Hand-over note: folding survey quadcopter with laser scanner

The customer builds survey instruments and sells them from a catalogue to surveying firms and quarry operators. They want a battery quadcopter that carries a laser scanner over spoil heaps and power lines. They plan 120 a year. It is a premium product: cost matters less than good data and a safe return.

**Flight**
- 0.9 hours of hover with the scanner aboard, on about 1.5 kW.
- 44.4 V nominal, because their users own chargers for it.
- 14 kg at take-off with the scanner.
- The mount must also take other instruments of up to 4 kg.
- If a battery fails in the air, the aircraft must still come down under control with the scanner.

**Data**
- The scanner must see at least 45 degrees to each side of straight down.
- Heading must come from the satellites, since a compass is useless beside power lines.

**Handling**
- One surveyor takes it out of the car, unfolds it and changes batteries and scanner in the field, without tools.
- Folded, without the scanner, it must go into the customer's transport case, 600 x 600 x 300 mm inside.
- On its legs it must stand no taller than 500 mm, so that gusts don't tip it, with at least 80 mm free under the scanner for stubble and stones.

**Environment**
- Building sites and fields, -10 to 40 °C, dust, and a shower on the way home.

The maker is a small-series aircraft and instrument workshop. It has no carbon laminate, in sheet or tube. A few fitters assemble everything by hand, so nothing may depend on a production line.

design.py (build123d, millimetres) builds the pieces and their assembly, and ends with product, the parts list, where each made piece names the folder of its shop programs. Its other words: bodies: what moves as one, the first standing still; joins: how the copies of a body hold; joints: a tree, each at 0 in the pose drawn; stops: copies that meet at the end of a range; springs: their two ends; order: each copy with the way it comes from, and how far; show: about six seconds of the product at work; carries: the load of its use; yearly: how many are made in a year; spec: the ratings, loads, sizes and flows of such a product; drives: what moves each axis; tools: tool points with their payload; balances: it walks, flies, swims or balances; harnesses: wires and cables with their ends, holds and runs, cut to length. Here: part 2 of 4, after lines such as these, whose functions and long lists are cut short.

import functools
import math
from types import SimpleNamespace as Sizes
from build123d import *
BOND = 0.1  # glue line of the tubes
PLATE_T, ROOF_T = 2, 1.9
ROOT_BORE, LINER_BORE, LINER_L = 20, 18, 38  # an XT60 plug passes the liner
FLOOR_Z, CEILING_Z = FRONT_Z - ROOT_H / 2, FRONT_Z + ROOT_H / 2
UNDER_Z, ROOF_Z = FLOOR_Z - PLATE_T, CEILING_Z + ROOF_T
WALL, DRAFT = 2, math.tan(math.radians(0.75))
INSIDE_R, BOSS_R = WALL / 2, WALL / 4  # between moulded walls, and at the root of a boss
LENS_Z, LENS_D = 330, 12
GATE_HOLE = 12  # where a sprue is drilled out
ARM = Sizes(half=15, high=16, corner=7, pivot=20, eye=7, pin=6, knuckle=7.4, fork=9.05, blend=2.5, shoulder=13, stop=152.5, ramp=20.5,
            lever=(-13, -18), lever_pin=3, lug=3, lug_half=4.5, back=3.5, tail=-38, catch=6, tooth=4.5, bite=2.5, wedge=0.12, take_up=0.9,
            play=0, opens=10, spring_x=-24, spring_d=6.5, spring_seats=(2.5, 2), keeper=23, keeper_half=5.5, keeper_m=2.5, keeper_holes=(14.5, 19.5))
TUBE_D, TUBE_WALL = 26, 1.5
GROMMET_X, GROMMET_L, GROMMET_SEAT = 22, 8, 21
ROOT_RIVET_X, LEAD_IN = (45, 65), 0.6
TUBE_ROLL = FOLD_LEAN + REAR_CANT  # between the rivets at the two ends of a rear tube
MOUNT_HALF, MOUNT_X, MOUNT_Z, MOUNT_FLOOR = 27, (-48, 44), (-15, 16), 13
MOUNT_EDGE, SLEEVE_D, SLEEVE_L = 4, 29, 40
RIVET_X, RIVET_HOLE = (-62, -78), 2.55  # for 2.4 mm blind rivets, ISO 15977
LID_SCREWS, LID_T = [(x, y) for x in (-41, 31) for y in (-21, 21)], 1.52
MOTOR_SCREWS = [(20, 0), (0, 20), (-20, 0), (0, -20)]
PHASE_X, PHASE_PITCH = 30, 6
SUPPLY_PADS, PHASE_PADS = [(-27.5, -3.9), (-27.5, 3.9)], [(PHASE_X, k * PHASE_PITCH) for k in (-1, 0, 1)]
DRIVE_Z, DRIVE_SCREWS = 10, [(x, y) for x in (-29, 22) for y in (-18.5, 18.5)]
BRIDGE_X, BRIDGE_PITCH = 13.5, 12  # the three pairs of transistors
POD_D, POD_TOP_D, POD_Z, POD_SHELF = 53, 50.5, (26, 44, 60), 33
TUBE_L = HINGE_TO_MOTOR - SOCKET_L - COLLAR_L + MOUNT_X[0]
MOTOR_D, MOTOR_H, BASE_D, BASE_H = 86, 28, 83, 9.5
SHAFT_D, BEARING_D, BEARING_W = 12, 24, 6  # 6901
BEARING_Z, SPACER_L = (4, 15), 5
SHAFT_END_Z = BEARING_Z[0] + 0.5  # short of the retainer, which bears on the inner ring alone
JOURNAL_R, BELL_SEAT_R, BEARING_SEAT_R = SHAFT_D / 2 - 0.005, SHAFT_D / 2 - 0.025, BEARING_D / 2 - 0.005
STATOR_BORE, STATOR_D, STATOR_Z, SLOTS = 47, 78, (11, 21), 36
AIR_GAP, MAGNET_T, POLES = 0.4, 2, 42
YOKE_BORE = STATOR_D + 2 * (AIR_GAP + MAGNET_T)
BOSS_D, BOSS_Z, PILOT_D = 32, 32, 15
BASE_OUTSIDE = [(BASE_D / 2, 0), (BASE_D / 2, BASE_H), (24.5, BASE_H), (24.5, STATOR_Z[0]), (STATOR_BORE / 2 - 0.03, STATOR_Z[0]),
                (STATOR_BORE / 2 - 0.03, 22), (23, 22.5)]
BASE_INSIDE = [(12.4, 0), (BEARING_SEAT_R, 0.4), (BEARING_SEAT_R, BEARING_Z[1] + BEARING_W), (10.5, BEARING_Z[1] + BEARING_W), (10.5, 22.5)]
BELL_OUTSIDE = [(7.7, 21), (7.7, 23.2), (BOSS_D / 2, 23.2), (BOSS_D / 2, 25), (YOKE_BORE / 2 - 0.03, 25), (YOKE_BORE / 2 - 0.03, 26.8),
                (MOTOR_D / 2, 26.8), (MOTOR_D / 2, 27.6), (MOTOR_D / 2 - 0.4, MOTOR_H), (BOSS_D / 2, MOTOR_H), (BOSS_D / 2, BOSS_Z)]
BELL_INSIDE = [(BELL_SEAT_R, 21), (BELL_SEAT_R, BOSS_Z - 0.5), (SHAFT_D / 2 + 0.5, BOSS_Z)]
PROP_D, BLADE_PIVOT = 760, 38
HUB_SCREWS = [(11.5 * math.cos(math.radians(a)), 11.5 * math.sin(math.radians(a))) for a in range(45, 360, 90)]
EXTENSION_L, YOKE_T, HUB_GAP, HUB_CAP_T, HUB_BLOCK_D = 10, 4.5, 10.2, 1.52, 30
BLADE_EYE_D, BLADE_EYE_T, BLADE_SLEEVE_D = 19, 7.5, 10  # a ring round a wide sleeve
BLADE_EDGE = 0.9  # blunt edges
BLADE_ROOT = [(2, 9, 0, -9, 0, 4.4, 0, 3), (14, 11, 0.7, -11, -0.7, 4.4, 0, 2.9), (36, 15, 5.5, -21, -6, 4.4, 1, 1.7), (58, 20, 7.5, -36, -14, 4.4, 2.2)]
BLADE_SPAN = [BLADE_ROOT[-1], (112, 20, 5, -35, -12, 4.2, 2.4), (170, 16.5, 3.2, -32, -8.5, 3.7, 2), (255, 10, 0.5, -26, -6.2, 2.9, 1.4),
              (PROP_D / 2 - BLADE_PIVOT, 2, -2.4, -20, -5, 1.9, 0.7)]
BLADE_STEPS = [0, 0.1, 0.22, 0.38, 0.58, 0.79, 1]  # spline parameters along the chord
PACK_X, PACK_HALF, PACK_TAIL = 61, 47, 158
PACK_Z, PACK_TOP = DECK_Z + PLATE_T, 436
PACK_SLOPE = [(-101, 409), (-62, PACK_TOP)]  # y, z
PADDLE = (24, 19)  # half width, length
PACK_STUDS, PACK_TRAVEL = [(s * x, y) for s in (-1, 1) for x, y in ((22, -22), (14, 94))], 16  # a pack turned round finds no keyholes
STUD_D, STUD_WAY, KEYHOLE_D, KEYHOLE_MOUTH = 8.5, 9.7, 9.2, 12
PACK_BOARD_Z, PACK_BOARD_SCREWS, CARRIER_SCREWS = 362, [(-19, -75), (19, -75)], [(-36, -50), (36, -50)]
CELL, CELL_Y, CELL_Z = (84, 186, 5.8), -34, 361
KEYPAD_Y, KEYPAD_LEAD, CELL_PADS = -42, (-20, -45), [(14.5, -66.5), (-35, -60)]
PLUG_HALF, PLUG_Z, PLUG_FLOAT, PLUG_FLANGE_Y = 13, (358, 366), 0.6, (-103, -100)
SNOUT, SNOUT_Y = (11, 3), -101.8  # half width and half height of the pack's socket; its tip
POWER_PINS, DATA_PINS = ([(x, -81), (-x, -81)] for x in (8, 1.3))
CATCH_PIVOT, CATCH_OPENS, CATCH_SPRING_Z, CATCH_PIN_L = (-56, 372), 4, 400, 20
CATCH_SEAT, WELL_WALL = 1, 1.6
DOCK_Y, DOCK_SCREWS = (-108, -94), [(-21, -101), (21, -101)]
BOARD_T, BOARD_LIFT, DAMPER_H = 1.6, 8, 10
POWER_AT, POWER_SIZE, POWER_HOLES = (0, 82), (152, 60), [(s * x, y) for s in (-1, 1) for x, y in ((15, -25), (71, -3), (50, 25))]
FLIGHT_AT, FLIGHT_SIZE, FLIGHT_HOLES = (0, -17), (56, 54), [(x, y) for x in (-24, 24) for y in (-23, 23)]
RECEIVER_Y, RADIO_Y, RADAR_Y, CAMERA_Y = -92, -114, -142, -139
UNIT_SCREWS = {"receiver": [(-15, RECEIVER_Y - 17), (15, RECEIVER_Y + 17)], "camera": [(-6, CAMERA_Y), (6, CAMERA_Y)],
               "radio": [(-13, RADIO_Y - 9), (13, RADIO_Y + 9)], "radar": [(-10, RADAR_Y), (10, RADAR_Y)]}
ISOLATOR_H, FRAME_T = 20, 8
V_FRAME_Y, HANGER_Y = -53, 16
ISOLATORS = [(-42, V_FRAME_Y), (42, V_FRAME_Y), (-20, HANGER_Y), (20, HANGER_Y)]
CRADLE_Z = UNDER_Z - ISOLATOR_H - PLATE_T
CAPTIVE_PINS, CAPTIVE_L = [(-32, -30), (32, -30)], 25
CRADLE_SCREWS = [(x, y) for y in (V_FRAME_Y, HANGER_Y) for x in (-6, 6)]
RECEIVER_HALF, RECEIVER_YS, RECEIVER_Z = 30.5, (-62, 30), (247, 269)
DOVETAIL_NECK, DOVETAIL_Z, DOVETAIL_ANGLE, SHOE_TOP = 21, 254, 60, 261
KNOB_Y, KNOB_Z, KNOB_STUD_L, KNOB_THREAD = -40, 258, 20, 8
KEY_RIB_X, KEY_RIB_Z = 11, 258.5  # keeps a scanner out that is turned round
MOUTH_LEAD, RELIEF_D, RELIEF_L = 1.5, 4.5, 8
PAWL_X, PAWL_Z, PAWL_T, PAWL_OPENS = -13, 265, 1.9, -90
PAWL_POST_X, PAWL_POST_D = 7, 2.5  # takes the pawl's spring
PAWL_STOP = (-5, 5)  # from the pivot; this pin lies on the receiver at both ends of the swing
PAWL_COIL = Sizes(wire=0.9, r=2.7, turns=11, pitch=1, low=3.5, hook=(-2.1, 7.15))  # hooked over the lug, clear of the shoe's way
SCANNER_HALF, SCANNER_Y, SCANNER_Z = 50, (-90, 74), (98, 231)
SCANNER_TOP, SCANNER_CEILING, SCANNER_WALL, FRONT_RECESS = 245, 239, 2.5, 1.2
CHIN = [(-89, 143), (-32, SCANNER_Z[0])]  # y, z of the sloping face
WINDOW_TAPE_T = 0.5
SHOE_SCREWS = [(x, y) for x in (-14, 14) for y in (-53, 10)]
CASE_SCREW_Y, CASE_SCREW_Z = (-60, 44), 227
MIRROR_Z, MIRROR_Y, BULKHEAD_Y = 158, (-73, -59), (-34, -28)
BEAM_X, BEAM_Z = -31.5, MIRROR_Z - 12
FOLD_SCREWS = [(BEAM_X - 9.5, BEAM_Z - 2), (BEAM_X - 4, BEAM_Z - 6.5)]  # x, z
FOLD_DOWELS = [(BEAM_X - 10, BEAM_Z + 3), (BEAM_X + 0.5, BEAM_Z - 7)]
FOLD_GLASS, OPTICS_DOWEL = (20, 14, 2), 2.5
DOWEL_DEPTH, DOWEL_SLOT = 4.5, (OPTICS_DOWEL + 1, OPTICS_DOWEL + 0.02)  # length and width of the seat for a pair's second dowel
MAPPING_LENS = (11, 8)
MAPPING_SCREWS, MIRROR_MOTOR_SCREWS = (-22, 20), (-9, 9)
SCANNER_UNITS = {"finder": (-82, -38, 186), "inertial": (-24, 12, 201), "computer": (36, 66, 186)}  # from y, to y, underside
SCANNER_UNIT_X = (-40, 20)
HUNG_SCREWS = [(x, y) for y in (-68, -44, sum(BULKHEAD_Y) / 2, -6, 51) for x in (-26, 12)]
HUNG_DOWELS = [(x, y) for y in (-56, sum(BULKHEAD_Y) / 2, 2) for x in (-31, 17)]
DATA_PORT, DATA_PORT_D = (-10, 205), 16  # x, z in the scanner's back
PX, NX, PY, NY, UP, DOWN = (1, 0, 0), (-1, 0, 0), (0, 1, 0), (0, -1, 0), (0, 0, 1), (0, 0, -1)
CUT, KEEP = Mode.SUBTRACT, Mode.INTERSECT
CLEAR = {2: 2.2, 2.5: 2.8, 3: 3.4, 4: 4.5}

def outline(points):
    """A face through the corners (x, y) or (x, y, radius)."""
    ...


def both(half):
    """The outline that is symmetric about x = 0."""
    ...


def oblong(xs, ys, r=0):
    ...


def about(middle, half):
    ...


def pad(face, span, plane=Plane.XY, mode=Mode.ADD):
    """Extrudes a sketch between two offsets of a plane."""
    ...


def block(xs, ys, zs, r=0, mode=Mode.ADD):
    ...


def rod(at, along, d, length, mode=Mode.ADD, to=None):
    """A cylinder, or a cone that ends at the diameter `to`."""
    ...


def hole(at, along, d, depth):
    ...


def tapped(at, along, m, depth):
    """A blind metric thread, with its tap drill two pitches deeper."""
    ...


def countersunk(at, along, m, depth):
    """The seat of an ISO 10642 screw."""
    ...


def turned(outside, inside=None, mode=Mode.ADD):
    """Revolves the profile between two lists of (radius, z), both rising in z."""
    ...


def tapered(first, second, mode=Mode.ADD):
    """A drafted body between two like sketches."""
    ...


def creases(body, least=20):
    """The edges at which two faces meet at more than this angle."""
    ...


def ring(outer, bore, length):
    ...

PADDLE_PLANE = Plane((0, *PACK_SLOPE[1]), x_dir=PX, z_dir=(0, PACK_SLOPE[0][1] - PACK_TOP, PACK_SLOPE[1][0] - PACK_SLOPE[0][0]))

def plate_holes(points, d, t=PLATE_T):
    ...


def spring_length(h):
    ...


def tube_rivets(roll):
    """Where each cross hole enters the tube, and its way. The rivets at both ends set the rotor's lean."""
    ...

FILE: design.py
def arm_tube(roll):
    """Along x, in the frame of its motor."""
    with BuildPart() as tube:
        rod((MOUNT_X[0], 0, 0), NX, TUBE_D, TUBE_L)
        hole((MOUNT_X[0], 0, 0), NX, TUBE_D - 2 * TUBE_WALL, TUBE_L)
        for start, along in tube_rivets(roll):
            hole(Vector(start) - Vector(along), along, RIVET_HOLE, TUBE_D + 2)
    return tube.part


def make_arm_tube():
    return arm_tube(0)


def make_rear_left_arm_tube():
    return arm_tube(-TUBE_ROLL)


def make_rear_right_arm_tube():
    return arm_tube(TUBE_ROLL)


def mount_plan(inset=0.0):
    (a, b), y, r = MOUNT_X, MOUNT_HALF - inset, 8 - inset
    return outline([(a + inset, -y, r), (b - 4 - inset, -y, r), (b - inset, -10, 15), (b - inset, 10, 15), (b - 4 - inset, y, r), (a + inset, y, r)])


def make_motor_mount():
    with BuildPart() as room:
        half = [(-45, 17, 3.5), (-37, 17, 3), (-37, 24, 3.5), (27, 24, 3.5), (27, 17, 3), (39, 17, 3.5)]
        pad(outline(half + [(x, -y, r) for x, y, r in half[::-1]]), (MOUNT_Z[0], DRIVE_Z))
        half = [(-45, 15, 3.5), (-25, 15, 3), (-25, 24, 3.5), (18.6, 24, 3.5), (18.6, 15, 3), (39, 15, 3.5)]
        pad(outline(half + [(x, -y, r) for x, y, r in half[::-1]]), (DRIVE_Z, MOUNT_FLOOR))
    with BuildPart() as mount:
        pad(mount_plan(), MOUNT_Z)
        pad(both([(MOUNT_HALF, MOUNT_Z[0]), (MOUNT_HALF, MOUNT_Z[1], MOUNT_EDGE)]), MOUNT_X, Plane.YZ, KEEP)
        rod((MOUNT_X[0], 0, 0), NX, SLEEVE_D, SLEEVE_L)
        add(room.part, mode=CUT)
        hole((MOUNT_X[0], 0, 0), NX, TUBE_D + 2 * BOND, SLEEVE_L)
        rod((MOUNT_X[0] - SLEEVE_L, 0, 0), PX, TUBE_D + 2 * (BOND + LEAD_IN), LEAD_IN, CUT, to=TUBE_D + 2 * BOND)
        hole((MOUNT_X[0], 0, 0), PX, 21, 4)
        hole((MOUNT_X[1], 0, 0), NX, 10, 7)  # lamp
        hole((0, 0, MOUNT_Z[1]), DOWN, BEARING_D + 0.05, SPACER_L - BEARING_Z[0])  # pilot of the motor
        for s in (-1, 1):
            side = Plane((0, s * MOUNT_HALF, 0), x_dir=PX, z_dir=(0, -s, 0))
            pad(oblong((-38, 29), (-11, 11), 4), (0, 0.8), side, CUT)
            for z, half in ((-6.5, 16), (0, 24), (6.5, 16)):
                pad(oblong(about(-3, half), about(z, 1.3), 1.3), (0, 1.8), side, CUT)
        for x in RIVET_X:
            hole((x, -TUBE_D, 0), PY, RIVET_HOLE, 2 * TUBE_D)
        block(about(PHASE_X, 3.5), about(0, PHASE_PITCH + 4), (MOUNT_FLOOR, MOUNT_Z[1]), 3.5, CUT)
        for x, y in MOTOR_SCREWS:
            hole((x, y, MOUNT_FLOOR), UP, CLEAR[4], 5)
        for x, y in DRIVE_SCREWS:
            hole((x, y, DRIVE_Z), UP, 2.5, 8)
        for x, y in LID_SCREWS:
            tapped((x, y, MOUNT_Z[0]), UP, 2.5, 6)
    return mount.part


def make_mount_lid():
    with BuildPart() as lid:
        pad(mount_plan(), (0, LID_T))
        plate_holes(LID_SCREWS, CLEAR[2.5], LID_T)
        plate_holes([(20, -22), (20, 22)], 2.5, LID_T)  # drains
    return lid.part


def pod_radius(z):
    return (POD_D + (POD_TOP_D - POD_D) * (z - POD_Z[0]) / (POD_Z[2] - POD_Z[0])) / 2


def make_antenna_cover():
    (neck, seam, _), base = POD_Z, -MOUNT_Z[0]
    with BuildPart() as room:
        turned([(50, base), (50, base + 1), (23.5, neck - 1.5), (23.5, POD_SHELF - 1.5)])
        block((-36, 26), (-24, 24), (base, seam), 6, KEEP)
    with BuildPart() as cover:
        turned([(56, base), (56, base + 1.5), (pod_radius(neck), neck, 4), (pod_radius(seam), seam)])
        pad(mount_plan(), (base, seam), mode=KEEP)
        add(room.part, mode=CUT)
        hole((0, 0, POD_SHELF), UP, 48.4, 20)
        hole((0, 0, POD_SHELF), DOWN, 24, 5)
        for x, y in LID_SCREWS:
            hole((x, y, base), UP, 2.9, 10)
            hole((x, y, base + LID_T), UP, 5.6, 10)
    return cover.part


def make_antenna_cap():
    _, seam, top = POD_Z
    with BuildPart() as cap:
        turned([(23.6, seam - 4), (24, seam - 3.4), (24, seam), (pod_radius(seam), seam), (pod_radius(top), top, 2)],
               [(22.7, seam - 4), (22.7, seam + 1), (23.6, seam + 3), (23.6, top - 1.5, 1), (0, top - 1.5), (0, top)])
    return cap.part


def make_lamp():
    with BuildPart() as lamp:
        turned([(4.9, -4), (4.9, 0), (7.5, 0), (7.5, 8.5, 7)])
    return lamp.part


def make_gnss_antenna():
    with BuildPart() as antenna:
        turned([(21.5, 0), (21.5, 5), (17, 5), (17, 23, 3)])
        rod((0, 0, 0), DOWN, 3, 1.2)
    return antenna.part


# ---------------------------------------------------------------- motors
def sector(r0, r1, count, spoke, corner):
    """The windows between the spokes of a wheel; the first lies on +x."""
    with BuildSketch() as windows:
        with Locations(Rot(0, 0, 180 / count)):
            Circle(r1)
            Circle(r0, mode=CUT)
        with PolarLocations(r1 / 2, count, 180 / count):
            Rectangle(r1 + 2, spoke, mode=CUT)
        fillet(windows.vertices(), corner)
    return windows.sketch


def make_motor_base():
    with BuildPart() as base:
        turned(BASE_OUTSIDE, BASE_INSIDE)
        turned([(BASE_D / 2 - 1.5, 2), (BASE_D / 2 - 1.5, BASE_H)], [(24.5, 2), (24.5, BASE_H)], CUT)
        pad(sector(26, 38, 6, 5, 3), (0, 2), mode=CUT)
        pad(Rot(0, 0, 45) * sector(14, 21.7, 4, 8, 2.6), (0, 23), mode=CUT)
        with BuildSketch(Plane.XY.offset(4)):  # air inlets round the rim
            with PolarLocations(BASE_D / 2, 12, 15):
                Rectangle(8, 8)
        extrude(amount=BASE_H, mode=CUT)
        for x, y in MOTOR_SCREWS:
            tapped((x, y, 0), UP, 4, 8.2)
    return base.part


def make_bell():
    with BuildPart() as bell:
        turned(BELL_OUTSIDE, BELL_INSIDE)
        pad(sector(19, 37.5, 8, 6, 2.6), (20, BOSS_Z), mode=CUT)
        for x, y in HUB_SCREWS:
            hole((x, y, BOSS_Z), DOWN, 3, 10)
    return bell.part


def make_flux_ring():
    return ring(MOTOR_D, YOKE_BORE, 16.5)


SHAFT_PROFILE = [(5.5, SHAFT_END_Z), (JOURNAL_R, SHAFT_END_Z + 0.8), (JOURNAL_R, BOSS_Z), (PILOT_D / 2 - 0.03, BOSS_Z),
                 (PILOT_D / 2 - 0.03, BOSS_Z + 1.5), (PILOT_D / 2 - 0.5, BOSS_Z + 2)]


def make_motor_shaft():
    """Its head holds the bell against the thrust and centres the hub."""
    with BuildPart() as shaft:
        turned(SHAFT_PROFILE)
        tapped((0, 0, SHAFT_PROFILE[0][1]), UP, 4, 8.5)
        hole((0, 0, SHAFT_PROFILE[-1][1]), DOWN, 8, 14)
    return shaft.part


RETAINER_OUTSIDE, RETAINER_INSIDE = [(7.7, 0), (7.7, 3)], [(2.25, 0), (2.25, 0.77), (4.48, 3)]


def make_shaft_retainer():
    with BuildPart() as retainer:
        turned(RETAINER_OUTSIDE, RETAINER_INSIDE)
    return retainer.part


def make_outer_spacer():
    return ring(BEARING_D - 0.06, 21, SPACER_L)


def make_inner_spacer():
    """Shorter than the outer spacer, so that the retainer takes up the bearings' end play."""
    return ring(15, SHAFT_D + 0.1, SPACER_L - 0.04)


def make_stator_core():
    with BuildPart() as core:
        with BuildSketch(Plane.XY.offset(STATOR_Z[0])):
            Circle(STATOR_D / 2)
            Circle(STATOR_D / 2 - 1.2, mode=CUT)
            with PolarLocations(STATOR_D / 2, SLOTS, 180 / SLOTS):
                Rectangle(4, 1.6, mode=CUT)
            Circle(26.5)
            with PolarLocations(32, SLOTS):
                Rectangle(12.4, 2.2)
            Circle(STATOR_BORE / 2, mode=CUT)
        extrude(amount=STATOR_Z[1] - STATOR_Z[0])
    return core.part


def make_stator_winding():
    with BuildPart() as coil:
        pad(oblong((-2.2, 2.2), (STATOR_Z[0] - 2.5, STATOR_Z[1] + 2.5), 1.8), (27, 37.3), Plane.YZ)
        block((20, 40), (-1.1, 1.1), STATOR_Z, mode=CUT)
    with BuildPart() as winding:
        with PolarLocations(0, SLOTS):
            add(coil.part)
        turned([(32.5, 7.5), (32.5, 9)], [(28, 7.5), (28, 9)])  # the phases' links
    return winding.part


def make_magnet_ring():
    with BuildPart() as magnets:
        with BuildSketch(Plane.XY.offset(STATOR_Z[0] - 0.5)):
            Circle(YOKE_BORE / 2 - 0.03)
            Circle(STATOR_D / 2 + AIR_GAP, mode=CUT)
            with PolarLocations(STATOR_D / 2, POLES):
                Rectangle(3.8, 1, mode=CUT)
        extrude(amount=STATOR_Z[1] - STATOR_Z[0] + 1)
    return magnets.part


# ---------------------------------------------------------------- propellers
def hub_plan():
    with BuildSketch() as plan:
        add(both([(0, -16.3, 30), (BLADE_PIVOT + 9.5, -8, 7.5), (BLADE_PIVOT + 9.5, 8, 7.5), (0, 16.3, 30)]))
        with Locations((-23, 0), (23, 0)):
            Circle(5, mode=CUT)
        Circle(PILOT_D / 2, mode=CUT)
    return plan.sketch.face()


def make_hub_yoke():
    with BuildPart() as yoke:
        pad(hub_plan(), (0, YOKE_T))
        plate_holes(HUB_SCREWS, CLEAR[3], YOKE_T)
        plate_holes([(-BLADE_PIVOT, 0), (BLADE_PIVOT, 0)], 4, YOKE_T)
    return yoke.part


def make_hub_cap():
    with BuildPart() as cap:
        pad(hub_plan(), (0, HUB_CAP_T))
        plate_holes(HUB_SCREWS, CLEAR[3], HUB_CAP_T)
        plate_holes([(-BLADE_PIVOT, 0), (BLADE_PIVOT, 0)], CLEAR[4], HUB_CAP_T)
    return cap.part


def piloted(d, length):
    """The outside of a round spacer with a spigot for the yoke."""
    r = PILOT_D / 2 - 0.04
    return [(d / 2, 0), (d / 2, length), (r, length), (r, length + 1.5), (r - 0.5, length + 2)]


HUB_BLOCK = piloted(HUB_BLOCK_D, HUB_GAP), [(6, 0), (6, HUB_GAP + 2)]
EXTENSION = piloted(BOSS_D, EXTENSION_L), [(8, 0), (PILOT_D / 2, 0.5), (PILOT_D / 2, 8), (6, 8), (6, EXTENSION_L + 2)]


def make_hub_block():
    with BuildPart() as part:
        turned(*HUB_BLOCK)
        plate_holes(HUB_SCREWS, CLEAR[3], HUB_GAP)
    return part.part


def make_hub_extension():
    with BuildPart() as part:
        turned(*EXTENSION)
        plate_holes(HUB_SCREWS, CLEAR[3], EXTENSION_L)
    return part.part


def make_blade_sleeve():
    return ring(BLADE_SLEEVE_D, 4.2, HUB_GAP)


def aerofoil(row, hand, side):
    """Points from the leading to the trailing edge: on the back (1), the camber line (0) or the face (-1)."""
    x, y0, z0, y1, z1, thick, camber, edge = (*row, BLADE_EDGE)[:8]
    shape = [(0, 0), (0.06, 0.46), (0.16, 0.82), (0.33, 1), (0.55, 0.84), (0.78, 0.46), (1, 0)]
    return [Vector(x, hand * (y0 + (y1 - y0) * u), z0 + (z1 - z0) * u + 4 * camber * u * (1 - u) + side * (edge + (thick - edge) * t) / 2)
            for u, t in shape]


def blade(hand):
    """Eye and neck are one solid wall, and carry 1 kN at full thrust. The root rises toward the back,
    so that this pull relieves the neck of the thrust's bending: 24 MPa in a hover, 38 at top speed."""
    def section(row):
        back, face = aerofoil(row, hand, 1), aerofoil(row, hand, -1)[::-1]
        return Wire([Edge.make_spline(back, parameters=BLADE_STEPS), Edge.make_line(back[-1], face[0]),
                     Edge.make_spline(face, parameters=[1 - s for s in BLADE_STEPS[::-1]]), Edge.make_line(face[-1], back[0])])
    with BuildPart() as part:
        half, r = BLADE_EYE_T / 2, BLADE_EYE_D / 2
        turned([(r - 0.1, -half), (r, 0), (r - 0.1, half)])
        for rows in (BLADE_ROOT, BLADE_SPAN):
            add(Solid.make_loft([section(row) for row in rows]))
        r = BLADE_SLEEVE_D / 2 + 0.1
        turned([(r + 0.04, -half), (r, 0), (r + 0.04, half)], mode=CUT)
    return part.part


def make_ccw_blade():
    return blade(1)


def make_cw_blade():
    return blade(-1)


# ---------------------------------------------------------------- packs
def pack_plan(inset):
    return both([(0, -94 + 1.09 * inset, 70 - inset), (PACK_HALF - inset, -74 + 0.66 * inset, 10 - inset), (PACK_HALF - inset, PACK_TAIL - inset, 8 - inset)])


@functools.cache
def pack_body(inset):
    i, z, y0, z1 = inset, PACK_Z + WALL, PACK_SLOPE[0][0], PACK_TOP
    with BuildPart() as body:
        tapered(Pos(0, 0, z - i) * pack_plan(i), Pos(0, 0, z + 90) * pack_plan(i + 90 * DRAFT))
        split(bisect_by=PADDLE_PLANE.offset(-i), keep=Keep.BOTTOM)
        brow = body.faces().sort_by(Axis(PADDLE_PLANE.origin, PADDLE_PLANE.z_dir))[-1]
        fillet([edge for edge in brow.edges() if edge.center().Z < z + 89], 6 - i)  # the slope blends into the nose
        side = [(y0, 340), (165 - i, 340), (165 - i, 420), (155 - i / 2, z1 - i, 6 - i), (y0, z1 - i)]
        pad(outline(side), (-60, 60), Plane.YZ, KEEP)
        for s in (-1, 1):  # rounded top edges
            edge = [(50 - i, 420), (44.8 - 0.7 * i, z1 - i - 0.3, 5 - i), (30, z1 - i + 0.6), (30, 450), (60, 450)]
            pad(outline([(s * p[0], *p[1:]) for p in edge]), (-170, 110), Plane.XZ, CUT)
        tapered(Pos(0, 0, z1 - i - 1) * oblong(about(0, 32 - i / 2), (-8 + i / 2, 140 - i / 2), 10),
                Pos(0, 0, z1 + 4 - i) * oblong(about(0, 27 - i / 2), (-3 + i / 2, 135 - i / 2), 5))  # stiffening panel
        fillet(body.edges(Select.NEW), INSIDE_R + i)
        fillet(body.faces().sort_by(Axis.Z)[-1].edges(), INSIDE_R + WALL - i)
    return body.part


def paddle_plan(gap, behind):
    with BuildSketch() as plan:
        with Locations((0, PACK_SLOPE[1][0])):
            Ellipse(PADDLE[0] + gap, PADDLE[1] + gap)
            Rectangle(60, 30, align=(Align.CENTER, Align.MIN), mode=CUT)
            Rectangle(2 * (PADDLE[0] + gap), behind, align=(Align.CENTER, Align.MIN))
    return plan.sketch.face()


def pack_mouth():
    """The notch for socket and catch."""
    return Solid.extrude(Plane.XZ.offset(78) * both([(PLUG_HALF + 1.6, 345), (PLUG_HALF + 0.3, 378, 2)]), Vector(0, -50, 0))


def pack_case_moulding():
    with BuildPart() as case:
        add(pack_body(0))
        add(pack_body(WALL), mode=CUT)
        pad(paddle_plan(0.5, 5.5), (415, 445), mode=CUT)
        add(pack_mouth(), mode=CUT)
    return case.part


def make_pack_case():
    with BuildPart() as case:
        add(pack_case_moulding())
        hole((*KEYPAD_LEAD, PACK_TOP), DOWN, 8, WALL)
    return case.part


def make_pack_base():
    z = PACK_Z + WALL
    with BuildPart() as lip:
        pad(pack_plan(WALL + 0.2), (z, z + 2.5))
        pad(pack_plan(WALL + 1.4), (z, z + 2.5), mode=CUT)
        block(about(0, PLUG_HALF + 1), (-100, -70), (z, z + 3), mode=CUT)
    with BuildPart() as base:
        pad(pack_plan(0), (PACK_Z, z))
        add(lip.part)
        for x in (-34, 0, 34):  # ribs under the cells
            tapered(Pos(0, 0, z) * oblong(about(x, 0.7), (-30, 148)), Pos(0, 0, CELL_Z) * oblong(about(x, 0.6), (-29.9, 147.9)))
        for x, y in PACK_STUDS:
            rod((x, y, z), UP, 8.2, 3.8, to=8)
            hole((x, y, PACK_Z), UP, 4, 4.6)
        for x, y in PACK_BOARD_SCREWS + CARRIER_SCREWS:
            rod((x, y, z), UP, 5.2, PACK_BOARD_Z - z, to=5)
            if (x, y) in CARRIER_SCREWS:  # gussets against the pull of the catch
                tapered(Pos(0, 0, z) * oblong(about(x, 0.7), about(y, 8)), Pos(0, 0, PACK_BOARD_Z - 0.5) * oblong(about(x, 0.6), about(y, 3)))
            hole((x, y, PACK_BOARD_Z), DOWN, 1.75, 5.7)
    return base.part


def make_pack_catch():
    """Pressing the paddle lifts the hook off the dock; the hook is undercut, so that a pull draws it in."""
    y, z = CATCH_PIVOT
    lip = DOCK_Y[1] - 3.7
    with BuildPart() as catch:
        (y0, z0), (y1, z1) = PACK_SLOPE
        pad(outline([(y0, z0), (y0, z0 - 3), (y1, z1 - 3), (y1, z1)]), (-30, 30), Plane.YZ)
        pad(paddle_plan(0, 1), (400, 445), mode=KEEP)
        side = [(y + 3.5, z - 3.5, 3), (y + 3.5, z + 4), (y + 2, z + 8), (y + 2, 416, 4), (-66, 431), (-72, 427), (y - 2.5, 413), (y - 2.5, z + 9),
                (y - 12, z + 1.4), (lip - 5, z + 1.4), (lip - 6, z + 0.8), (lip - 6, z),
                (lip - 1.5, z - 4), (lip + 0.4, z - 4), (lip, z - 1.8), (y - 5, z - 1.8), (y - 3, z - 3.5)]
        pad(outline(side), (-5, 5), Plane.YZ)
        hole((-5, y, z), PX, 3.2, 10)
        hole((0, y + 2, CATCH_SPRING_Z), NY, ARM.spring_d + 0.6, CATCH_SEAT)
        pad(both([(0, -7), (4.5, -13), (4.5, -10.5), (0, -4.5)]), (-0.6, 1), PADDLE_PLANE, CUT)  # grip for the thumb
    return catch.part


def make_catch_carrier():
    """A well round the catch, sealed to the case: rain that passes the paddle runs out at the nose, and never reaches board or cells."""
    (y, z), top = CATCH_PIVOT, PACK_BOARD_Z + BOARD_T
    floor, back = PLUG_Z[1] + 0.1 + WELL_WALL, y + 6
    seat = y + 2 - CATCH_SEAT + spring_length(ARM)

    def well(w):
        with BuildPart() as room:
            pad(both([(5.3 + w, floor - w), (5.3 + w, 406 - 0.4 * w), (25.3 + w, 426 - 0.4 * w), (25.3 + w, 445)]), (40, 100), Plane.XZ)
            side = [(-100, 360), (back + w, 360), (back + w, 418 + 0.3 * w), (y + 0.5 + w, 428 + 0.3 * w), (y + 0.5 + w, 445), (-100, 445)]
            pad(outline(side), (-30, 30), Plane.YZ, KEEP)
        return room.part
    outside, inside = well(WELL_WALL), well(0)
    with BuildPart() as carrier:
        add(outside)
        block(about(0, PLUG_HALF + 3), (-100, -81), (floor - WELL_WALL, 380))  # shuts the notch in the case
        for s in (-1, 1):
            wing = [(5.3, z - 4.4), (36, z - 4.4), (36, top + 9.5), (32, top + 9.5), (26, z + 4), (5.3, z + 4)]
            pad(outline([(s * x, v) for x, v in wing]), (-y - 9, -y - 3), Plane.XZ)
        for x, v in CARRIER_SCREWS:
            rod((x, v, top), UP, 6.5, 9.5)
            hole((x, v, top), UP, 2.5, 9.5)
        block(about(0, CATCH_PIN_L / 2), (y - 4, y + 9), (z - 4.4, z + 4))
        rod((0, back, CATCH_SPRING_Z), PY, 10.5, seat + WELL_WALL - back)
        add(inside, mode=CUT)
        add(pack_body(WALL + 0.1), mode=KEEP)
        block((-3, 3), (y - 16, y - 12), (floor, z - 1.8))  # rest of the hook
        block((-5.3, 5.3), (y + 2 + 40 * math.tan(math.radians(CATCH_OPENS)), back), (z + 37, z + 40))  # stop
        hole((0, seat, CATCH_SPRING_Z), NY, ARM.spring_d + 0.6, seat - back)
        hole((-CATCH_PIN_L / 2, y, z), PX, 3, CATCH_PIN_L)  # for a spring pin ISO 8752
    return carrier.part


STUD_PROFILE = [(3.9, -4), (STUD_D / 2, -3.65), (STUD_D / 2, -2.2), (2.5, -2.2), (2.5, 0), (1.15, 0), (1.15, 0.9), (1.5, 0.9), (1.5, 3.6), (1.1, 4)]


def make_pack_stud():
    with BuildPart() as stud:
        turned(STUD_PROFILE)
        block((-5, 5), (-0.9, 0.9), (-4, -3.1), mode=CUT)
    return stud.part


def make_pack_dock():
    """Stands over the plug, whose flange floats in its groove and bears on it both ways."""
    with BuildPart() as dock:
        block((-25, 25), DOCK_Y, (ROOF_Z, PLUG_Z[0] + 1), 3)
        block((-19, 19), DOCK_Y, (ROOF_Z, PLUG_Z[1] + 1.8))
        face, top = DOCK_Y[1], CATCH_PIVOT[1] - 2
        pad(outline([(face - 2.3, PLUG_Z[1]), (face, PLUG_Z[1]), (face, top), (face - 3, top)]), (-19, 19), Plane.YZ)  # the lip for the catch
        for xs in ((-19, -7), (7, 19)):
            block(xs, DOCK_Y, (PLUG_Z[1], top))
        room = (ROOF_Z, PLUG_Z[1] + PLUG_FLOAT)
        block(about(0, PLUG_HALF + PLUG_FLOAT), DOCK_Y, room, mode=CUT)
        block(about(0, PLUG_HALF + 3 + PLUG_FLOAT), (PLUG_FLANGE_Y[0], PLUG_FLANGE_Y[1] + 0.3), room, mode=CUT)
        for x, y in DOCK_SCREWS:
            hole((x, y, ROOF_Z), UP, 2.3, 12)
    return dock.part


def snout_section(y, grown=0.0):
    return Plane.XZ.offset(-y) * oblong(about(0, SNOUT[0] + grown), about(sum(PLUG_Z) / 2, SNOUT[1] + grown))


def pack_contacts(length, play=0.0, mode=Mode.ADD):
    for pins, thick, high in ((POWER_PINS, 1, 3.2), (DATA_PINS, 0.6, 0.6)):
        for x, _ in pins:
            block(about(x, thick / 2 + play), (SNOUT_Y - 1, SNOUT_Y + length), about(sum(PLUG_Z) / 2, high / 2 + play), mode=mode)


def make_pack_plug():
    """On the aircraft: its blades stand inside a flared shroud."""
    with BuildPart() as plug:
        block(about(0, PLUG_HALF), DOCK_Y, PLUG_Z)
        block(about(0, PLUG_HALF + 3), PLUG_FLANGE_Y, (ROOF_Z + PLUG_FLOAT, PLUG_Z[1]))
        extrude(snout_section(SNOUT_Y - 0.2, 0.05), amount=10, dir=PY, mode=CUT)
        tapered(snout_section(DOCK_Y[1] - 1, 0.05), snout_section(DOCK_Y[1], 0.6), CUT)
        pack_contacts(6)
    return plug.part


def make_pack_socket():
    """On the pack: its live contacts lie sunk in the snout. It stands on the base, and the board's screws pass through its ears."""
    top, half = PACK_BOARD_Z + BOARD_T, PLUG_HALF + 0.6
    with BuildPart() as socket:
        block(about(0, half), (-88, -84.5), (PACK_Z + WALL, PLUG_Z[1]))
        pad(both([(half, -84.5), (half, -82), (22.5, -78, 2), (22.5, -71.8, 3), (15.8, -71.8, 2), (15.8, -75), (12, -78)]), (top, PLUG_Z[1]))
        extrude(snout_section(-88), amount=-89 - SNOUT_Y, dir=NY)
        tapered(snout_section(SNOUT_Y + 1), snout_section(SNOUT_Y, -0.6))
        pack_contacts(9, 0.05, CUT)
        for pins, d in ((POWER_PINS, 3), (DATA_PINS, 0.8)):
            for x, y in pins:
                rod((x, y, top), DOWN, d, 3)
        for x, y in PACK_BOARD_SCREWS:
            hole((x, y, top), UP, 2.4, 3)
    return socket.part


def make_cell_stack():
    w, length, t = CELL
    with BuildPart() as stack:
        block(about(0, w / 2 - 2), (CELL_Y, CELL_Y + length - 2), (CELL_Z, CELL_Z + 12 * t))
        for k in range(12):
            block(about(0, w / 2), (CELL_Y + 3, CELL_Y + length), (CELL_Z + k * t + 0.2, CELL_Z + (k + 1) * t - 0.2), 3)
    return stack.part


def make_cell_pad():
    """Holds the cells down and lets them swell. It is drawn as the case squeezes it, by a quarter."""
    top = CELL_Z + 12 * CELL[2]
    with BuildPart() as foam:
        block((-24, 24), (2, 130), (top, top + 7.6), 4)
    return foam.part


def make_pack_keypad():
    with BuildPart() as keypad:
        block((-26, 26), about(KEYPAD_Y, 10), (PACK_TOP, PACK_TOP + 0.6), 4)
        rod((-15, KEYPAD_Y, PACK_TOP), UP, 11, 1.1)
        for x in (-2, 4, 10, 16):
            block(about(x, 2), about(KEYPAD_Y, 1.5), (PACK_TOP, PACK_TOP + 0.9))
    return keypad.part


# ---------------------------------------------------------------- boards and avionics
def board(face, holes, d, *wires):
    with BuildPart() as part:
        pad(face, (0, BOARD_T))
        for points, size in ((holes, d), *wires):
            plate_holes(points, size, BOARD_T)
    return part.part


def make_drive_board():
    half = [(-35.5, 23, 3), (26, 23, 3), (26, 15.5, 3), (35, 15.5, 3)]
    return board(outline(half + [(x, -y, r) for x, y, r in half[::-1]]), DRIVE_SCREWS, 2.7, (SUPPLY_PADS, 2.5), (PHASE_PADS, 2.15))


def make_power_board():
    return board(oblong(*(about(0, s / 2) for s in POWER_SIZE), 3), POWER_HOLES, 3.2)


def make_flight_board():
    return board(oblong(*(about(0, s / 2) for s in FLIGHT_SIZE), 3), FLIGHT_HOLES, 3.2)


def make_pack_board():
    return board(both([(12, -84.3, 2), (42.5, -71, 3), (42.5, -35.5, 2)]), PACK_BOARD_SCREWS + CARRIER_SCREWS, 2.4,
                 (CELL_PADS, 4.4), (POWER_PINS, 3.2), (DATA_PINS, 1))


def finned_unit(y, half, length, z, screws):
    """A screened module with a ribbed lid, tapped from below."""
    with BuildPart() as unit:
        block(about(0, half), about(y, length / 2), (z, z + 14), 3)
        for x in range(-12, 13, 4):
            block(about(x, 1), about(y, length), (z + 12, z + 14), mode=CUT)
        for x, v in screws:
            hole((x, v, z), UP, 3, 7)
    return unit.part


def make_gnss_receiver():
    return finned_unit(RECEIVER_Y, 20, 44, FLOOR_Z, UNIT_SCREWS["receiver"])


def make_radio():
    return finned_unit(RADIO_Y, 19, 28, ROOF_Z, UNIT_SCREWS["radio"])


def make_radio_aerial():
    with BuildPart() as aerial:
        turned([(6, 0), (6, 2), (4, 2), (3.5, 26, 2)])
    return aerial.part


def make_radar():
    with BuildPart() as radar:
        pad(oblong((-29, 29), (ROOF_Z + 4, ROOF_Z + 36), 4), (-RADAR_Y - 1, -RADAR_Y + 12), Plane.XZ)
        block((-14, 14), (RADAR_Y - 4, RADAR_Y + 3.5), (ROOF_Z, ROOF_Z + 8))
        for x, y in UNIT_SCREWS["radar"]:
            hole((x, y, ROOF_Z), UP, 3, 7)
    return radar.part


def make_nose_camera():
    with BuildPart() as camera:
        block((-11, 11), about(CAMERA_Y, 6), (FLOOR_Z, LENS_Z + 11), 2)
        rod((0, CAMERA_Y, LENS_Z), NY, 13, 17.5)
        for x, y in UNIT_SCREWS["camera"]:
            hole((x, y, FLOOR_Z), UP, 3, 7)
    return camera.part


def make_tie_mount():
    with BuildPart() as mount:
        block((-5, 5), (-6, 6), (0, 1), 1.5)
        block((-2.5, 2.5), (-4, 4), (1, 4.5))
        block((-3, 3), (-2, 2), (1, 3), mode=CUT)
    return mount.part


def make_thermal_pad():
    """Lies behind all six transistors; the drive board squeezes it by 0.5."""
    with BuildPart() as part:
        block((BRIDGE_X - 8.5, BRIDGE_X + 4.8), about(0, BRIDGE_PITCH + 8), (DRIVE_Z - 0.5, MOUNT_FLOOR))
        hole((*MOTOR_SCREWS[0], MOUNT_FLOOR), DOWN, 8, 4)
    return part.part


def make_arm_grommet():
    """Split: it is laid round the harness and pushed down to its shoulder, and its bore then closes to 6.6."""
    return ring(GROMMET_SEAT + 0.3, 7.5, GROMMET_L)


def make_board_damper():
    """Keeps the rotors' shake from the inertial sensors. Its two tapped brass ends are drawn in one with the gel"""
    with BuildPart() as damper:
        turned([(3.7, 0), (3.7, 3.5), (2.5, DAMPER_H / 2, 1), (3.7, DAMPER_H - 3.5), (3.7, DAMPER_H)])
        hole((0, 0, 0), UP, 3, 3.6)
        hole((0, 0, DAMPER_H), DOWN, 3, 3.6)
    return damper.part

def make_cable_liner():
    with BuildPart() as liner:
        r, bore = ROOT_BORE / 2 - 0.05, LINER_BORE / 2
        turned([(r, 0), (r, LINER_L)], [(bore, 0, 0.7), (bore, LINER_L, 0.7)])
    return liner.part


def make_keypad_grommet():
    return ring(5.8, 4, 3.5)


def make_deck_vent():
    with BuildPart() as vent:
        rod((0, 0, 0), UP, GATE_HOLE + 7, 0.4)
    return vent.part


def make_belly_grommet():
    with BuildPart() as grommet:
        turned([(7, -1.2), (7, 0), (6, 0), (6, WALL), (7, WALL), (7, WALL + 1.2)], [(4.5, -1.2), (4.5, WALL + 1.2)])
    return grommet.part


# ---------------------------------------------------------------- payload mount
def make_isolator_rubber():
    with BuildPart() as rubber:
        turned([(6, 1.5), (9, 7, 5), (5.5, 13, 3), (7, ISOLATOR_H - 1.5)], [(0, 1.5), (0, ISOLATOR_H - 6), (3.2, ISOLATOR_H - 6), (3.2, ISOLATOR_H - 1.5)])
    return rubber.part


def make_isolator_stud():
    with BuildPart() as stud:
        turned([(1.6, -7), (2, -6.6), (2, 0), (7, 0), (7, 1.5)])
    return stud.part


def make_isolator_nut():
    with BuildPart() as nut:
        turned([(3.2, ISOLATOR_H - 6), (3.2, ISOLATOR_H - 1.5), (7, ISOLATOR_H - 1.5), (7, ISOLATOR_H)])
        hole((0, 0, ISOLATOR_H), DOWN, 4, 5.2)
    return nut.part


def make_cradle_plate():
    with BuildPart() as plate:
        pad(both([(55, -62, 5), (55, -45, 8), (29, 25, 6)]), (0, PLATE_T))
        block((-20, 20), (-44, 5), (0, PLATE_T), 8, CUT)
        plate_holes(ISOLATORS, CLEAR[4])
        plate_holes(CAPTIVE_PINS, 9.5)
    return plate.part


def cradle_frame(half, tap_x):
    pad(both(half), about(0, FRAME_T / 2), Plane.XZ)
    for s in (-1, 1):
        tapped((s * tap_x, 0, CRADLE_Z), DOWN, 4, 6.2)
        hole((s * CRADLE_SCREWS[1][0], 0, RECEIVER_Z[1]), UP, CLEAR[3], 4)


def make_v_frame():
    low = RECEIVER_Z[1]
    with BuildPart() as frame:
        cradle_frame([(32, low), (55, CRADLE_Z - 2), (55, CRADLE_Z), (33, CRADLE_Z), (12, low + 3, 3)], ISOLATORS[1][0])
        with BuildSketch(Plane.XZ):
            for s in (-1, 1):
                with Locations((s * 30.5, low + 10)):
                    SlotCenterToCenter(13, 5.5, rotation=s * 45)
        extrude(amount=FRAME_T, both=True, mode=CUT)
    return frame.part


def make_rear_hanger():
    low = RECEIVER_Z[1]
    with BuildPart() as frame:
        cradle_frame([(19, low), (26, low + 13, 5), (26, CRADLE_Z), (14, CRADLE_Z), (13, low + 3, 3)], ISOLATORS[3][0])
    return frame.part


def dovetail(play, bottom):
    """The 60 degree rail, with the step on which the knobs bear."""
    slope = 1 / math.tan(math.radians(DOVETAIL_ANGLE))
    neck, wide = (DOVETAIL_NECK + play + (z - RECEIVER_Z[0]) * slope for z in (bottom, DOVETAIL_Z + play))
    return [(neck, bottom), (wide, DOVETAIL_Z + play), (DOVETAIL_NECK - 1 + play, DOVETAIL_Z + play), (DOVETAIL_NECK - 1 + play, SHOE_TOP + play)]


def mouth_paths(inset):
    """The wide and the narrow part of the receiver's slot, drawn in: the tip of a 60 degree cone runs round them."""
    low = RECEIVER_Z[0] - 4
    neck, wide, step, top = dovetail(0.1, low)
    return [both(half).outer_wire().offset_2d(-inset, Kind.INTERSECTION) for half in ([neck, wide], [(step[0] - 3, low), (step[0], RECEIVER_Z[0]), top])]


def make_payload_receiver():
    y0, y1 = RECEIVER_YS
    with BuildPart() as receiver:
        block(about(0, RECEIVER_HALF), RECEIVER_YS, RECEIVER_Z, 2)
        pad(both(dovetail(0.1, RECEIVER_Z[0])), (-y1, -y0), Plane.XZ, CUT)
        for path in mouth_paths(0.3):  # lead-in at 30 degrees
            tapered(*(Plane.XZ.offset(-y0 - (MOUTH_LEAD - g) * math.sqrt(3)) * Face(path.offset_2d(0.3 + g)) for g in (-0.1, MOUTH_LEAD)), CUT)
        x, z = dovetail(0.1, RECEIVER_Z[0])[1]
        for s in (-1, 1):  # reliefs for the corners of the shoe
            hole((s * x, y0, z), PY, RELIEF_D, RELIEF_L)
        block(about(KEY_RIB_X, 1.5), (y0 + 4, V_FRAME_Y + 5), (KEY_RIB_Z, SHOE_TOP + 1), 1.4)
        block((-19, 19), (V_FRAME_Y + 6, HANGER_Y - 6), RECEIVER_Z, 5, CUT)
        block((-40, 40), (KNOB_Y + 9, HANGER_Y - 12), (DOVETAIL_Z + 4, RECEIVER_Z[1]), mode=CUT)
        hole((-RECEIVER_HALF, KNOB_Y, KNOB_Z), PX, 5, 2 * RECEIVER_HALF)
        for x, y in CRADLE_SCREWS:
            hole((x, y, RECEIVER_Z[1]), DOWN, 3, 10)
        tapped((PAWL_X, y0, PAWL_Z), PY, 3, 7)
        hole((PAWL_POST_X, y0, PAWL_Z), PY, PAWL_POST_D - 0.02, 5)
        for x in (-12, 12):
            tapped((x, y1, PAWL_Z), NY, 2.5, 6)
    return receiver.part


def make_payload_shoe():
    y0, y1 = RECEIVER_YS
    with BuildPart() as shoe:
        pad(both(dovetail(0, SCANNER_TOP)), (-y1, -y0 - 0.1), Plane.XZ)
        block(about(0, 24.5), RECEIVER_YS, (SCANNER_TOP, SHOE_TOP), mode=KEEP)
        block((-15.5, 15.5), (-46, 3), (SCANNER_TOP, SHOE_TOP), 5, CUT)
        block((-13, 13), (y1 - 12, y1 + 10), (SCANNER_TOP, SHOE_TOP), 3.5, CUT)
        block(about(KEY_RIB_X, 2.5), (y0 + 3, y1 + 5), (KEY_RIB_Z - 0.3, SHOE_TOP), 2.5, CUT)
        for x, y in SHOE_SCREWS:
            hole((x, y, SCANNER_TOP), UP, CLEAR[4], 20)
            hole((x, y, SCANNER_TOP + 6.5), UP, 7.6, 20)
    return shoe.part


KNOB_PROFILE = [(11.5, 12.5), (11.5, 19), (5.5, 28), (4, 28.5)]


def make_clamp_knob():
    with BuildPart() as knob:
        turned(KNOB_PROFILE)
        tapped((0, 0, KNOB_PROFILE[0][1]), UP, 5, KNOB_THREAD)
    return knob.part


def make_pawl():
    """Turned aside, it rides on the shoe, and its spring snaps it down once the scanner is home."""
    x, y = PAWL_STOP
    with BuildPart() as pawl:
        pad(outline([(2.4, -18.5, 2.3), (3.7, 1.6, 3.6), (x, y + 4, 2.7), (x - 4, y, 2.7), (-3.4, -1.8, 2), (-2.4, -18.5, 2.3)]), (0, PAWL_T))
        plate_holes([(0, 0)], 4.1, PAWL_T)
        plate_holes([PAWL_STOP], 1.98, PAWL_T)
    return pawl.part


PAWL_SLEEVE_L = 14.5
PAWL_SLEEVE = [(2, 0), (2, 2), (3.5, 2), (3.5, 3), (2, 3), (2, PAWL_SLEEVE_L)], [(1.55, 0), (1.55, PAWL_SLEEVE_L)]


def make_pawl_sleeve():
    """Journal of the pawl, and arbor of its spring."""
    with BuildPart() as sleeve:
        turned(*PAWL_SLEEVE)
    return sleeve.part


def pawl_spring_path():
    """The tip on the post, the two ends of the coil, the knee at the pawl's edge, and the angle wound."""
    c, reach = PAWL_COIL, PAWL_POST_X - PAWL_X
    lean = math.degrees(math.asin((c.r + (PAWL_POST_D + c.wire) / 2) / reach))
    leave = math.degrees(math.atan2(c.hook[1], c.hook[0]) + math.acos(c.r / math.hypot(*c.hook)))
    wound = 360 * c.turns + lean - 90 - leave
    high = c.low + c.pitch * wound / 360
    tip, first = (Vector(x, -c.r, high).rotate(Axis.Z, lean) for x in (reach + 2, 0))
    return tip, first, Vector(c.r, 0, c.low).rotate(Axis.Z, leave), Vector(*c.hook, c.low), wound


def make_pawl_spring():
    """A torsion spring; its coils are drawn as a ring"""
    c, (tip, first, last, knee, _) = PAWL_COIL, pawl_spring_path()
    with BuildPart() as spring:
        turned(*([(r, last.Z - c.wire / 2 - 0.02), (r, first.Z + c.wire / 2 + 0.02)] for r in about(c.r, c.wire / 2 + 0.02)[::-1]))
        rod(first, tip - first, c.wire, (tip - first).length)
        with BuildLine() as leg:
            FilletPolyline(last, knee, (*c.hook, 0.3), radius=1.4)
        sweep(Plane(last, z_dir=knee - last) * Face(Wire.make_circle(c.wire / 2)), leg.wire())
    return spring.part


def make_payload_socket():
    y = RECEIVER_YS[1]
    with BuildPart() as socket:
        block((-17, 17), (y, y + 3), (RECEIVER_Z[0], RECEIVER_Z[1]))
        block((-9, 9), (y, y + 10), (RECEIVER_Z[0], SHOE_TOP))
        for x in (-12, 12):
            hole((x, y, PAWL_Z), PY, CLEAR[2.5], 3)
    return socket.part


def make_payload_plug():
    with BuildPart() as plug:
        block((-9, 9), (RECEIVER_YS[1] - 11.5, RECEIVER_YS[1]), (SCANNER_TOP, SHOE_TOP - 2))
    return plug.part


# ---------------------------------------------------------------- scanner
def scanner_plan(inset):
    return oblong(about(0, SCANNER_HALF - inset), (SCANNER_Y[0] + inset, SCANNER_Y[1] - inset), 5 - min(inset, 3))


@functools.cache
def scanner_body(inset):
    i, (low, top), ((y0, z0), (y1, z1)) = inset, SCANNER_Z, CHIN
    with BuildPart() as body:
        tapered(Pos(0, 0, low - 2) * scanner_plan(i + 1.3), Pos(0, 0, top + i) * scanner_plan(i))
        side = [(2 * y0 - y1, 2 * z0 - z1 + 1.27 * i), (y1 + i / 3, z1 + i, 10 - i), (90, z1 + i), (90, 250), (2 * y0 - y1, 250)]
        pad(outline(side), (-60, 60), Plane.YZ, KEEP)
        pad(both([(42.7 - i, low - 5), (52 - i, z0 + 22), (52, 250)]), (-100, 100), Plane.XZ, KEEP)
    return body.part


def front_recess():
    with BuildPart() as recess:
        pad(both([(41, 174, 13), (41, 226, 1.5)]), (-SCANNER_Y[0] - FRONT_RECESS, 11 - SCANNER_Y[0]), Plane.XZ)
        fillet(recess.faces().sort_by(Axis.Y)[-1].edges(), (SCANNER_WALL - FRONT_RECESS) / 2)
    return recess.part


def scanner_case_moulding():
    with BuildPart() as case:
        add(scanner_body(0))
        with BuildPart(mode=CUT) as room:
            add(scanner_body(SCANNER_WALL))
            fillet(creases(room.part).filter_by_position(Axis.Z, *SCANNER_Z), SCANNER_WALL / 2)
        add(front_recess(), mode=CUT)
        tapered(*(Pos(0, 0, z) * oblong(about(0, 40 + g), (MIRROR_Y[0] - g, MIRROR_Y[1] + g), 2) for z, g in ((110, 0.3), (140, 0))), CUT)
    return case.part


def make_scanner_case():
    with BuildPart() as case:
        add(scanner_case_moulding())
        hole((*MAPPING_LENS, SCANNER_Z[0]), UP, 50, SCANNER_WALL)
        hole((DATA_PORT[0], SCANNER_Y[1], DATA_PORT[1]), NY, DATA_PORT_D, 5)
        for y in CASE_SCREW_Y:
            hole((-60, y, CASE_SCREW_Z), PX, CLEAR[2.5], 120)
    return case.part


KEY_Z, KEY_X = 238, (-20, -6.7, 6.7, 20)
KEY_LEAD = (24, SCANNER_Y[0] + 2, KEY_Z - 2)


def make_scanner_lid():
    """Carries the scanner's units, and sheds their heat."""
    top = SCANNER_Z[1]
    with BuildPart() as lid:
        pad(scanner_plan(0), (top, SCANNER_TOP))
        pad(scanner_plan(SCANNER_WALL + 0.2), (top - 8, top))
        block((-43, 43), (SCANNER_Y[0] + 5.5, SCANNER_Y[1] - 5.5), (top - 8, SCANNER_CEILING), 6, CUT)
        for x in (-44, -37, 37, 44):
            block(about(x, 2.5), (-78, 62), (SCANNER_TOP - 3.5, SCANNER_TOP), 2.5, CUT)
        pad(oblong((-28, 28), about(KEY_Z, 5.6), 1.7), (-SCANNER_Y[0] - 2, -SCANNER_Y[0]), Plane.XZ, CUT)
        hole(KEY_LEAD, PY, 5.5, 5)
        block((-7, 7), (20.5, 27.5), (top, SCANNER_TOP), 3.4, CUT)
        for x, y in HUNG_SCREWS:
            countersunk((x, y, SCANNER_TOP), DOWN, 3, 7)
        for x, y in HUNG_DOWELS:
            hole((x, y, SCANNER_TOP), DOWN, OPTICS_DOWEL - 0.02, 7)
        for x, y in SHOE_SCREWS:
            hole((x, y, SCANNER_TOP), DOWN, 4, 7)
        for y in CASE_SCREW_Y:
            hole((-60, y, CASE_SCREW_Z), PX, 2.5, 120)
    return lid.part


def make_scanner_keypad():
    with BuildPart() as keypad:
        block((-27.5, 27.5), (-5.2, 5.2), (0, 1), 1.7)
        for x in KEY_X:
            rod((x, 0, 1), UP, 5.6, 1.8, to=5)
    return keypad.part


def make_key_bezel():
    with BuildPart() as bezel:
        block((-27.7, 27.7), (-5.3, 5.3), (0, 1), 1.7)
        plate_holes([(x, 0) for x in KEY_X], 6.2, 1)
    return bezel.part


def make_front_panel():
    with BuildPart() as panel:
        block((-40, 40), (-15, 15), (0, 1), 1)
    return panel.part


def make_window_tape():
    """Double-sided foam tape: it seals the scan window, and lets the case grow under glass and bezel"""
    with BuildPart() as tape:
        pad(both([(47.3, 14.3, 2), (45.1, 43.7, 2)]), (0, WINDOW_TAPE_T))
        block(about(0, 40.5), (20, 38.8), (0, WINDOW_TAPE_T), 2, CUT)
    return tape.part


def make_window_bezel():
    with BuildPart() as bezel:
        pad(both([(47.6, 14, 2), (45.4, 44, 2)]), (0, LID_T))
        pad(both([(45.4, 17, 1), (43.6, 41, 1)]), (0, LID_T), mode=CUT)
    return bezel.part


def make_scan_window():
    with BuildPart() as window:
        pad(both([(45.1, 17.3, 1), (43.3, 40.7, 1)]), (0, 1.5))
    return window.part


LENS_RING = [(30, -4), (31, -3), (31, 0), (24.9, 0), (24.9, 2), (24.5, 2.4)], [(26, -4), (22.5, -1), (22.5, 2.4)]


def make_lens_ring():
    with BuildPart() as part:
        turned(*LENS_RING)
    return part.part


def make_lens_glass():
    with BuildPart() as glass:
        rod((0, 0, 0), UP, 44.9, 1.5)
    return glass.part


def hole_and_slot(first, second, along):
    """Seats for two dowels: the hole places the piece; the slot points at it and clocks the piece, whatever the dowels' distance."""
    hole(first, along, OPTICS_DOWEL, DOWEL_DEPTH)
    with BuildSketch(Plane(second, x_dir=Vector(second) - Vector(first), z_dir=along)) as slot:
        SlotOverall(*DOWEL_SLOT)
    extrude(slot.sketch, amount=DOWEL_DEPTH, dir=along, mode=CUT)


def make_fold_mirror():
    """A dowelled bar whose face, at 45 degrees, carries the glass that turns the beam toward the prism."""
    behind = FOLD_GLASS[2] * math.sqrt(2)
    with BuildPart() as bar:
        section = outline([(-13, -10), (9 - behind, -10), (9 - behind, -9), (-8 - behind, 8), (-13, 8)])
        pad(Pos(BEAM_X, BEAM_Z) * section, (-BULKHEAD_Y[0], -MIRROR_Y[0]), Plane.XZ)
        for x, z in FOLD_SCREWS:
            tapped((x, BULKHEAD_Y[0], z), NY, 3, 7.5)
        hole_and_slot(*((x, BULKHEAD_Y[0], z) for x, z in FOLD_DOWELS), NY)
    return bar.part


def make_fold_mirror_glass():
    with BuildPart() as glass:
        block(about(0, FOLD_GLASS[0] / 2), about(0, FOLD_GLASS[1] / 2), (-FOLD_GLASS[2], 0))
    return glass.part


def make_port_bung():
    with BuildPart() as bung:
        r = DATA_PORT_D / 2
        turned([(r - 0.4, -2.6), (r + 0.15, -1.8), (r + 0.15, 0), (r + 2, 0), (r + 2, 1.5, 1)])
    return bung.part


def make_bulkhead():
    """Twice as thick above the motor, so that the scan head nods well above the rotors' beat."""
    y0, y1 = BULKHEAD_Y
    with BuildPart() as wall:
        edge = [(-44.5, 135.5, 3), (-26, 135.5, 3), (-20, 140, 6), (25, 140, 6), (25, 170, 6), (20, 184, 6), (20, SCANNER_CEILING), (-34, SCANNER_CEILING),
                (-34, 176, 6), (-44.5, 157, 6)]
        pad(outline(edge), (-y1 - 3, 3 - y0), Plane.XZ)
        pad(oblong((-21, 7), (183, 224), 7), (-y1 - 3, 3 - y0), Plane.XZ, CUT)
        for ys in ((y0 - 3, y0), (y1, y1 + 3)):
            block((-50, 50), ys, (130, MIRROR_Z + 17), mode=CUT)
        for x, z in [(x, MIRROR_Z) for x in MAPPING_SCREWS] + FOLD_SCREWS:
            hole((x, y0, z), PY, CLEAR[3], 6)
        for x, z in FOLD_DOWELS:
            hole((x, y0, z), PY, OPTICS_DOWEL - 0.02, 6)
        for x in MIRROR_MOTOR_SCREWS:
            countersunk((x, y1, MIRROR_Z), NY, 3, 6)
        for x, _ in HUNG_SCREWS[:2]:
            tapped((x, (y0 + y1) / 2, SCANNER_CEILING), DOWN, 3, 7.5)
        dowel_seats(y0, y1)
    return wall.part


def dowel_seats(y0, y1):
    pair = [(x, y, SCANNER_CEILING) for x, y in HUNG_DOWELS if y0 < y < y1]
    if pair:
        hole_and_slot(*pair, DOWN)


def scanner_unit(name):
    y0, y1, low = SCANNER_UNITS[name]
    block(SCANNER_UNIT_X, (y0, y1), (low, SCANNER_CEILING), 4)
    for x, y in HUNG_SCREWS:
        if y0 < y < y1:
            hole((x, y, SCANNER_CEILING), DOWN, 3, 8)
    dowel_seats(y0, y1)


def make_range_finder():
    with BuildPart() as unit:
        scanner_unit("finder")
        rod((BEAM_X, sum(MIRROR_Y) / 2, SCANNER_UNITS["finder"][2]), DOWN, 16, 4)
    return unit.part


def make_inertial_unit():
    with BuildPart() as unit:
        scanner_unit("inertial")
    return unit.part


def make_scanner_computer():
    """The survey is read out at its USB-C socket, behind the bung in the case."""
    (x, z), back = DATA_PORT, SCANNER_UNITS["computer"][1]
    with BuildPart() as unit:
        scanner_unit("computer")
        rod((x, back, z), PY, DATA_PORT_D + 3, 4.5)
        pad(oblong(about(x, 4.17), about(z, 1.28), 1.2), (-back - 4.5, 1.7 - back), Plane.XZ, CUT)  # USB Type-C receptacle
    return unit.part


def make_mapping_camera():
    with BuildPart() as camera:
        block((-28, 40), (BULKHEAD_Y[1], 38), (142, 172), 4)
        rod((*MAPPING_LENS, 142), DOWN, 46, 14)
        rod((*MAPPING_LENS, 128), DOWN, 52, 26)
        for x in MAPPING_SCREWS:
            hole((x, BULKHEAD_Y[1], MIRROR_Z), PY, 3, 8)
    return camera.part


def make_mirror_motor():
    with BuildPart() as motor:
        turned([(15, 0), (15, 21, 1.5), (6, 21), (6, 23)], [(0, 0), (0, 8), (2.5, 8), (2.5, 23)])
        for x in MIRROR_MOTOR_SCREWS:
            hole((x, 0, 0), UP, 3, 8)
    return motor.part


def make_mirror_shaft():
    with BuildPart() as shaft:
        turned([(2.5, 8), (2.5, 38.5), (2, 39)])
        block((2, 3), (-3, 3), (25, 39), mode=CUT)
    return shaft.part


def make_scan_mirror():
    """A four-sided prism."""
    length = MIRROR_Y[1] - MIRROR_Y[0]
    with BuildPart() as prism:
        with BuildSketch():
            Rectangle(30, 30, rotation=45)
            Rectangle(37, 37, mode=KEEP)
        extrude(amount=length)
        hole((0, 0, 0), UP, 5.02, length)
        hole((0, 0, length / 2), PX, 3, 9)
        hole((9, 0, length / 2), PX, 3.4, 10)
    return prism.part


# ---------------------------------------------------------------- standard parts
CAP_HEAD = {2: 3.8, 2.5: 4.5, 3: 5.5, 4: 7}
BUTTON_HEAD = {2.5: (4.7, 1.4), 3: (5.7, 1.65), 4: (7.6, 2.2)}
PAN_HEAD = {2.2: (4.2, 1.8), 2.9: (5.5, 2.4)}
CAP_KEY, SMALL_KEY = {2: 1.5, 2.5: 2, 3: 2.5, 4: 3}, {2.5: 1.5, 3: 2, 4: 2.5}
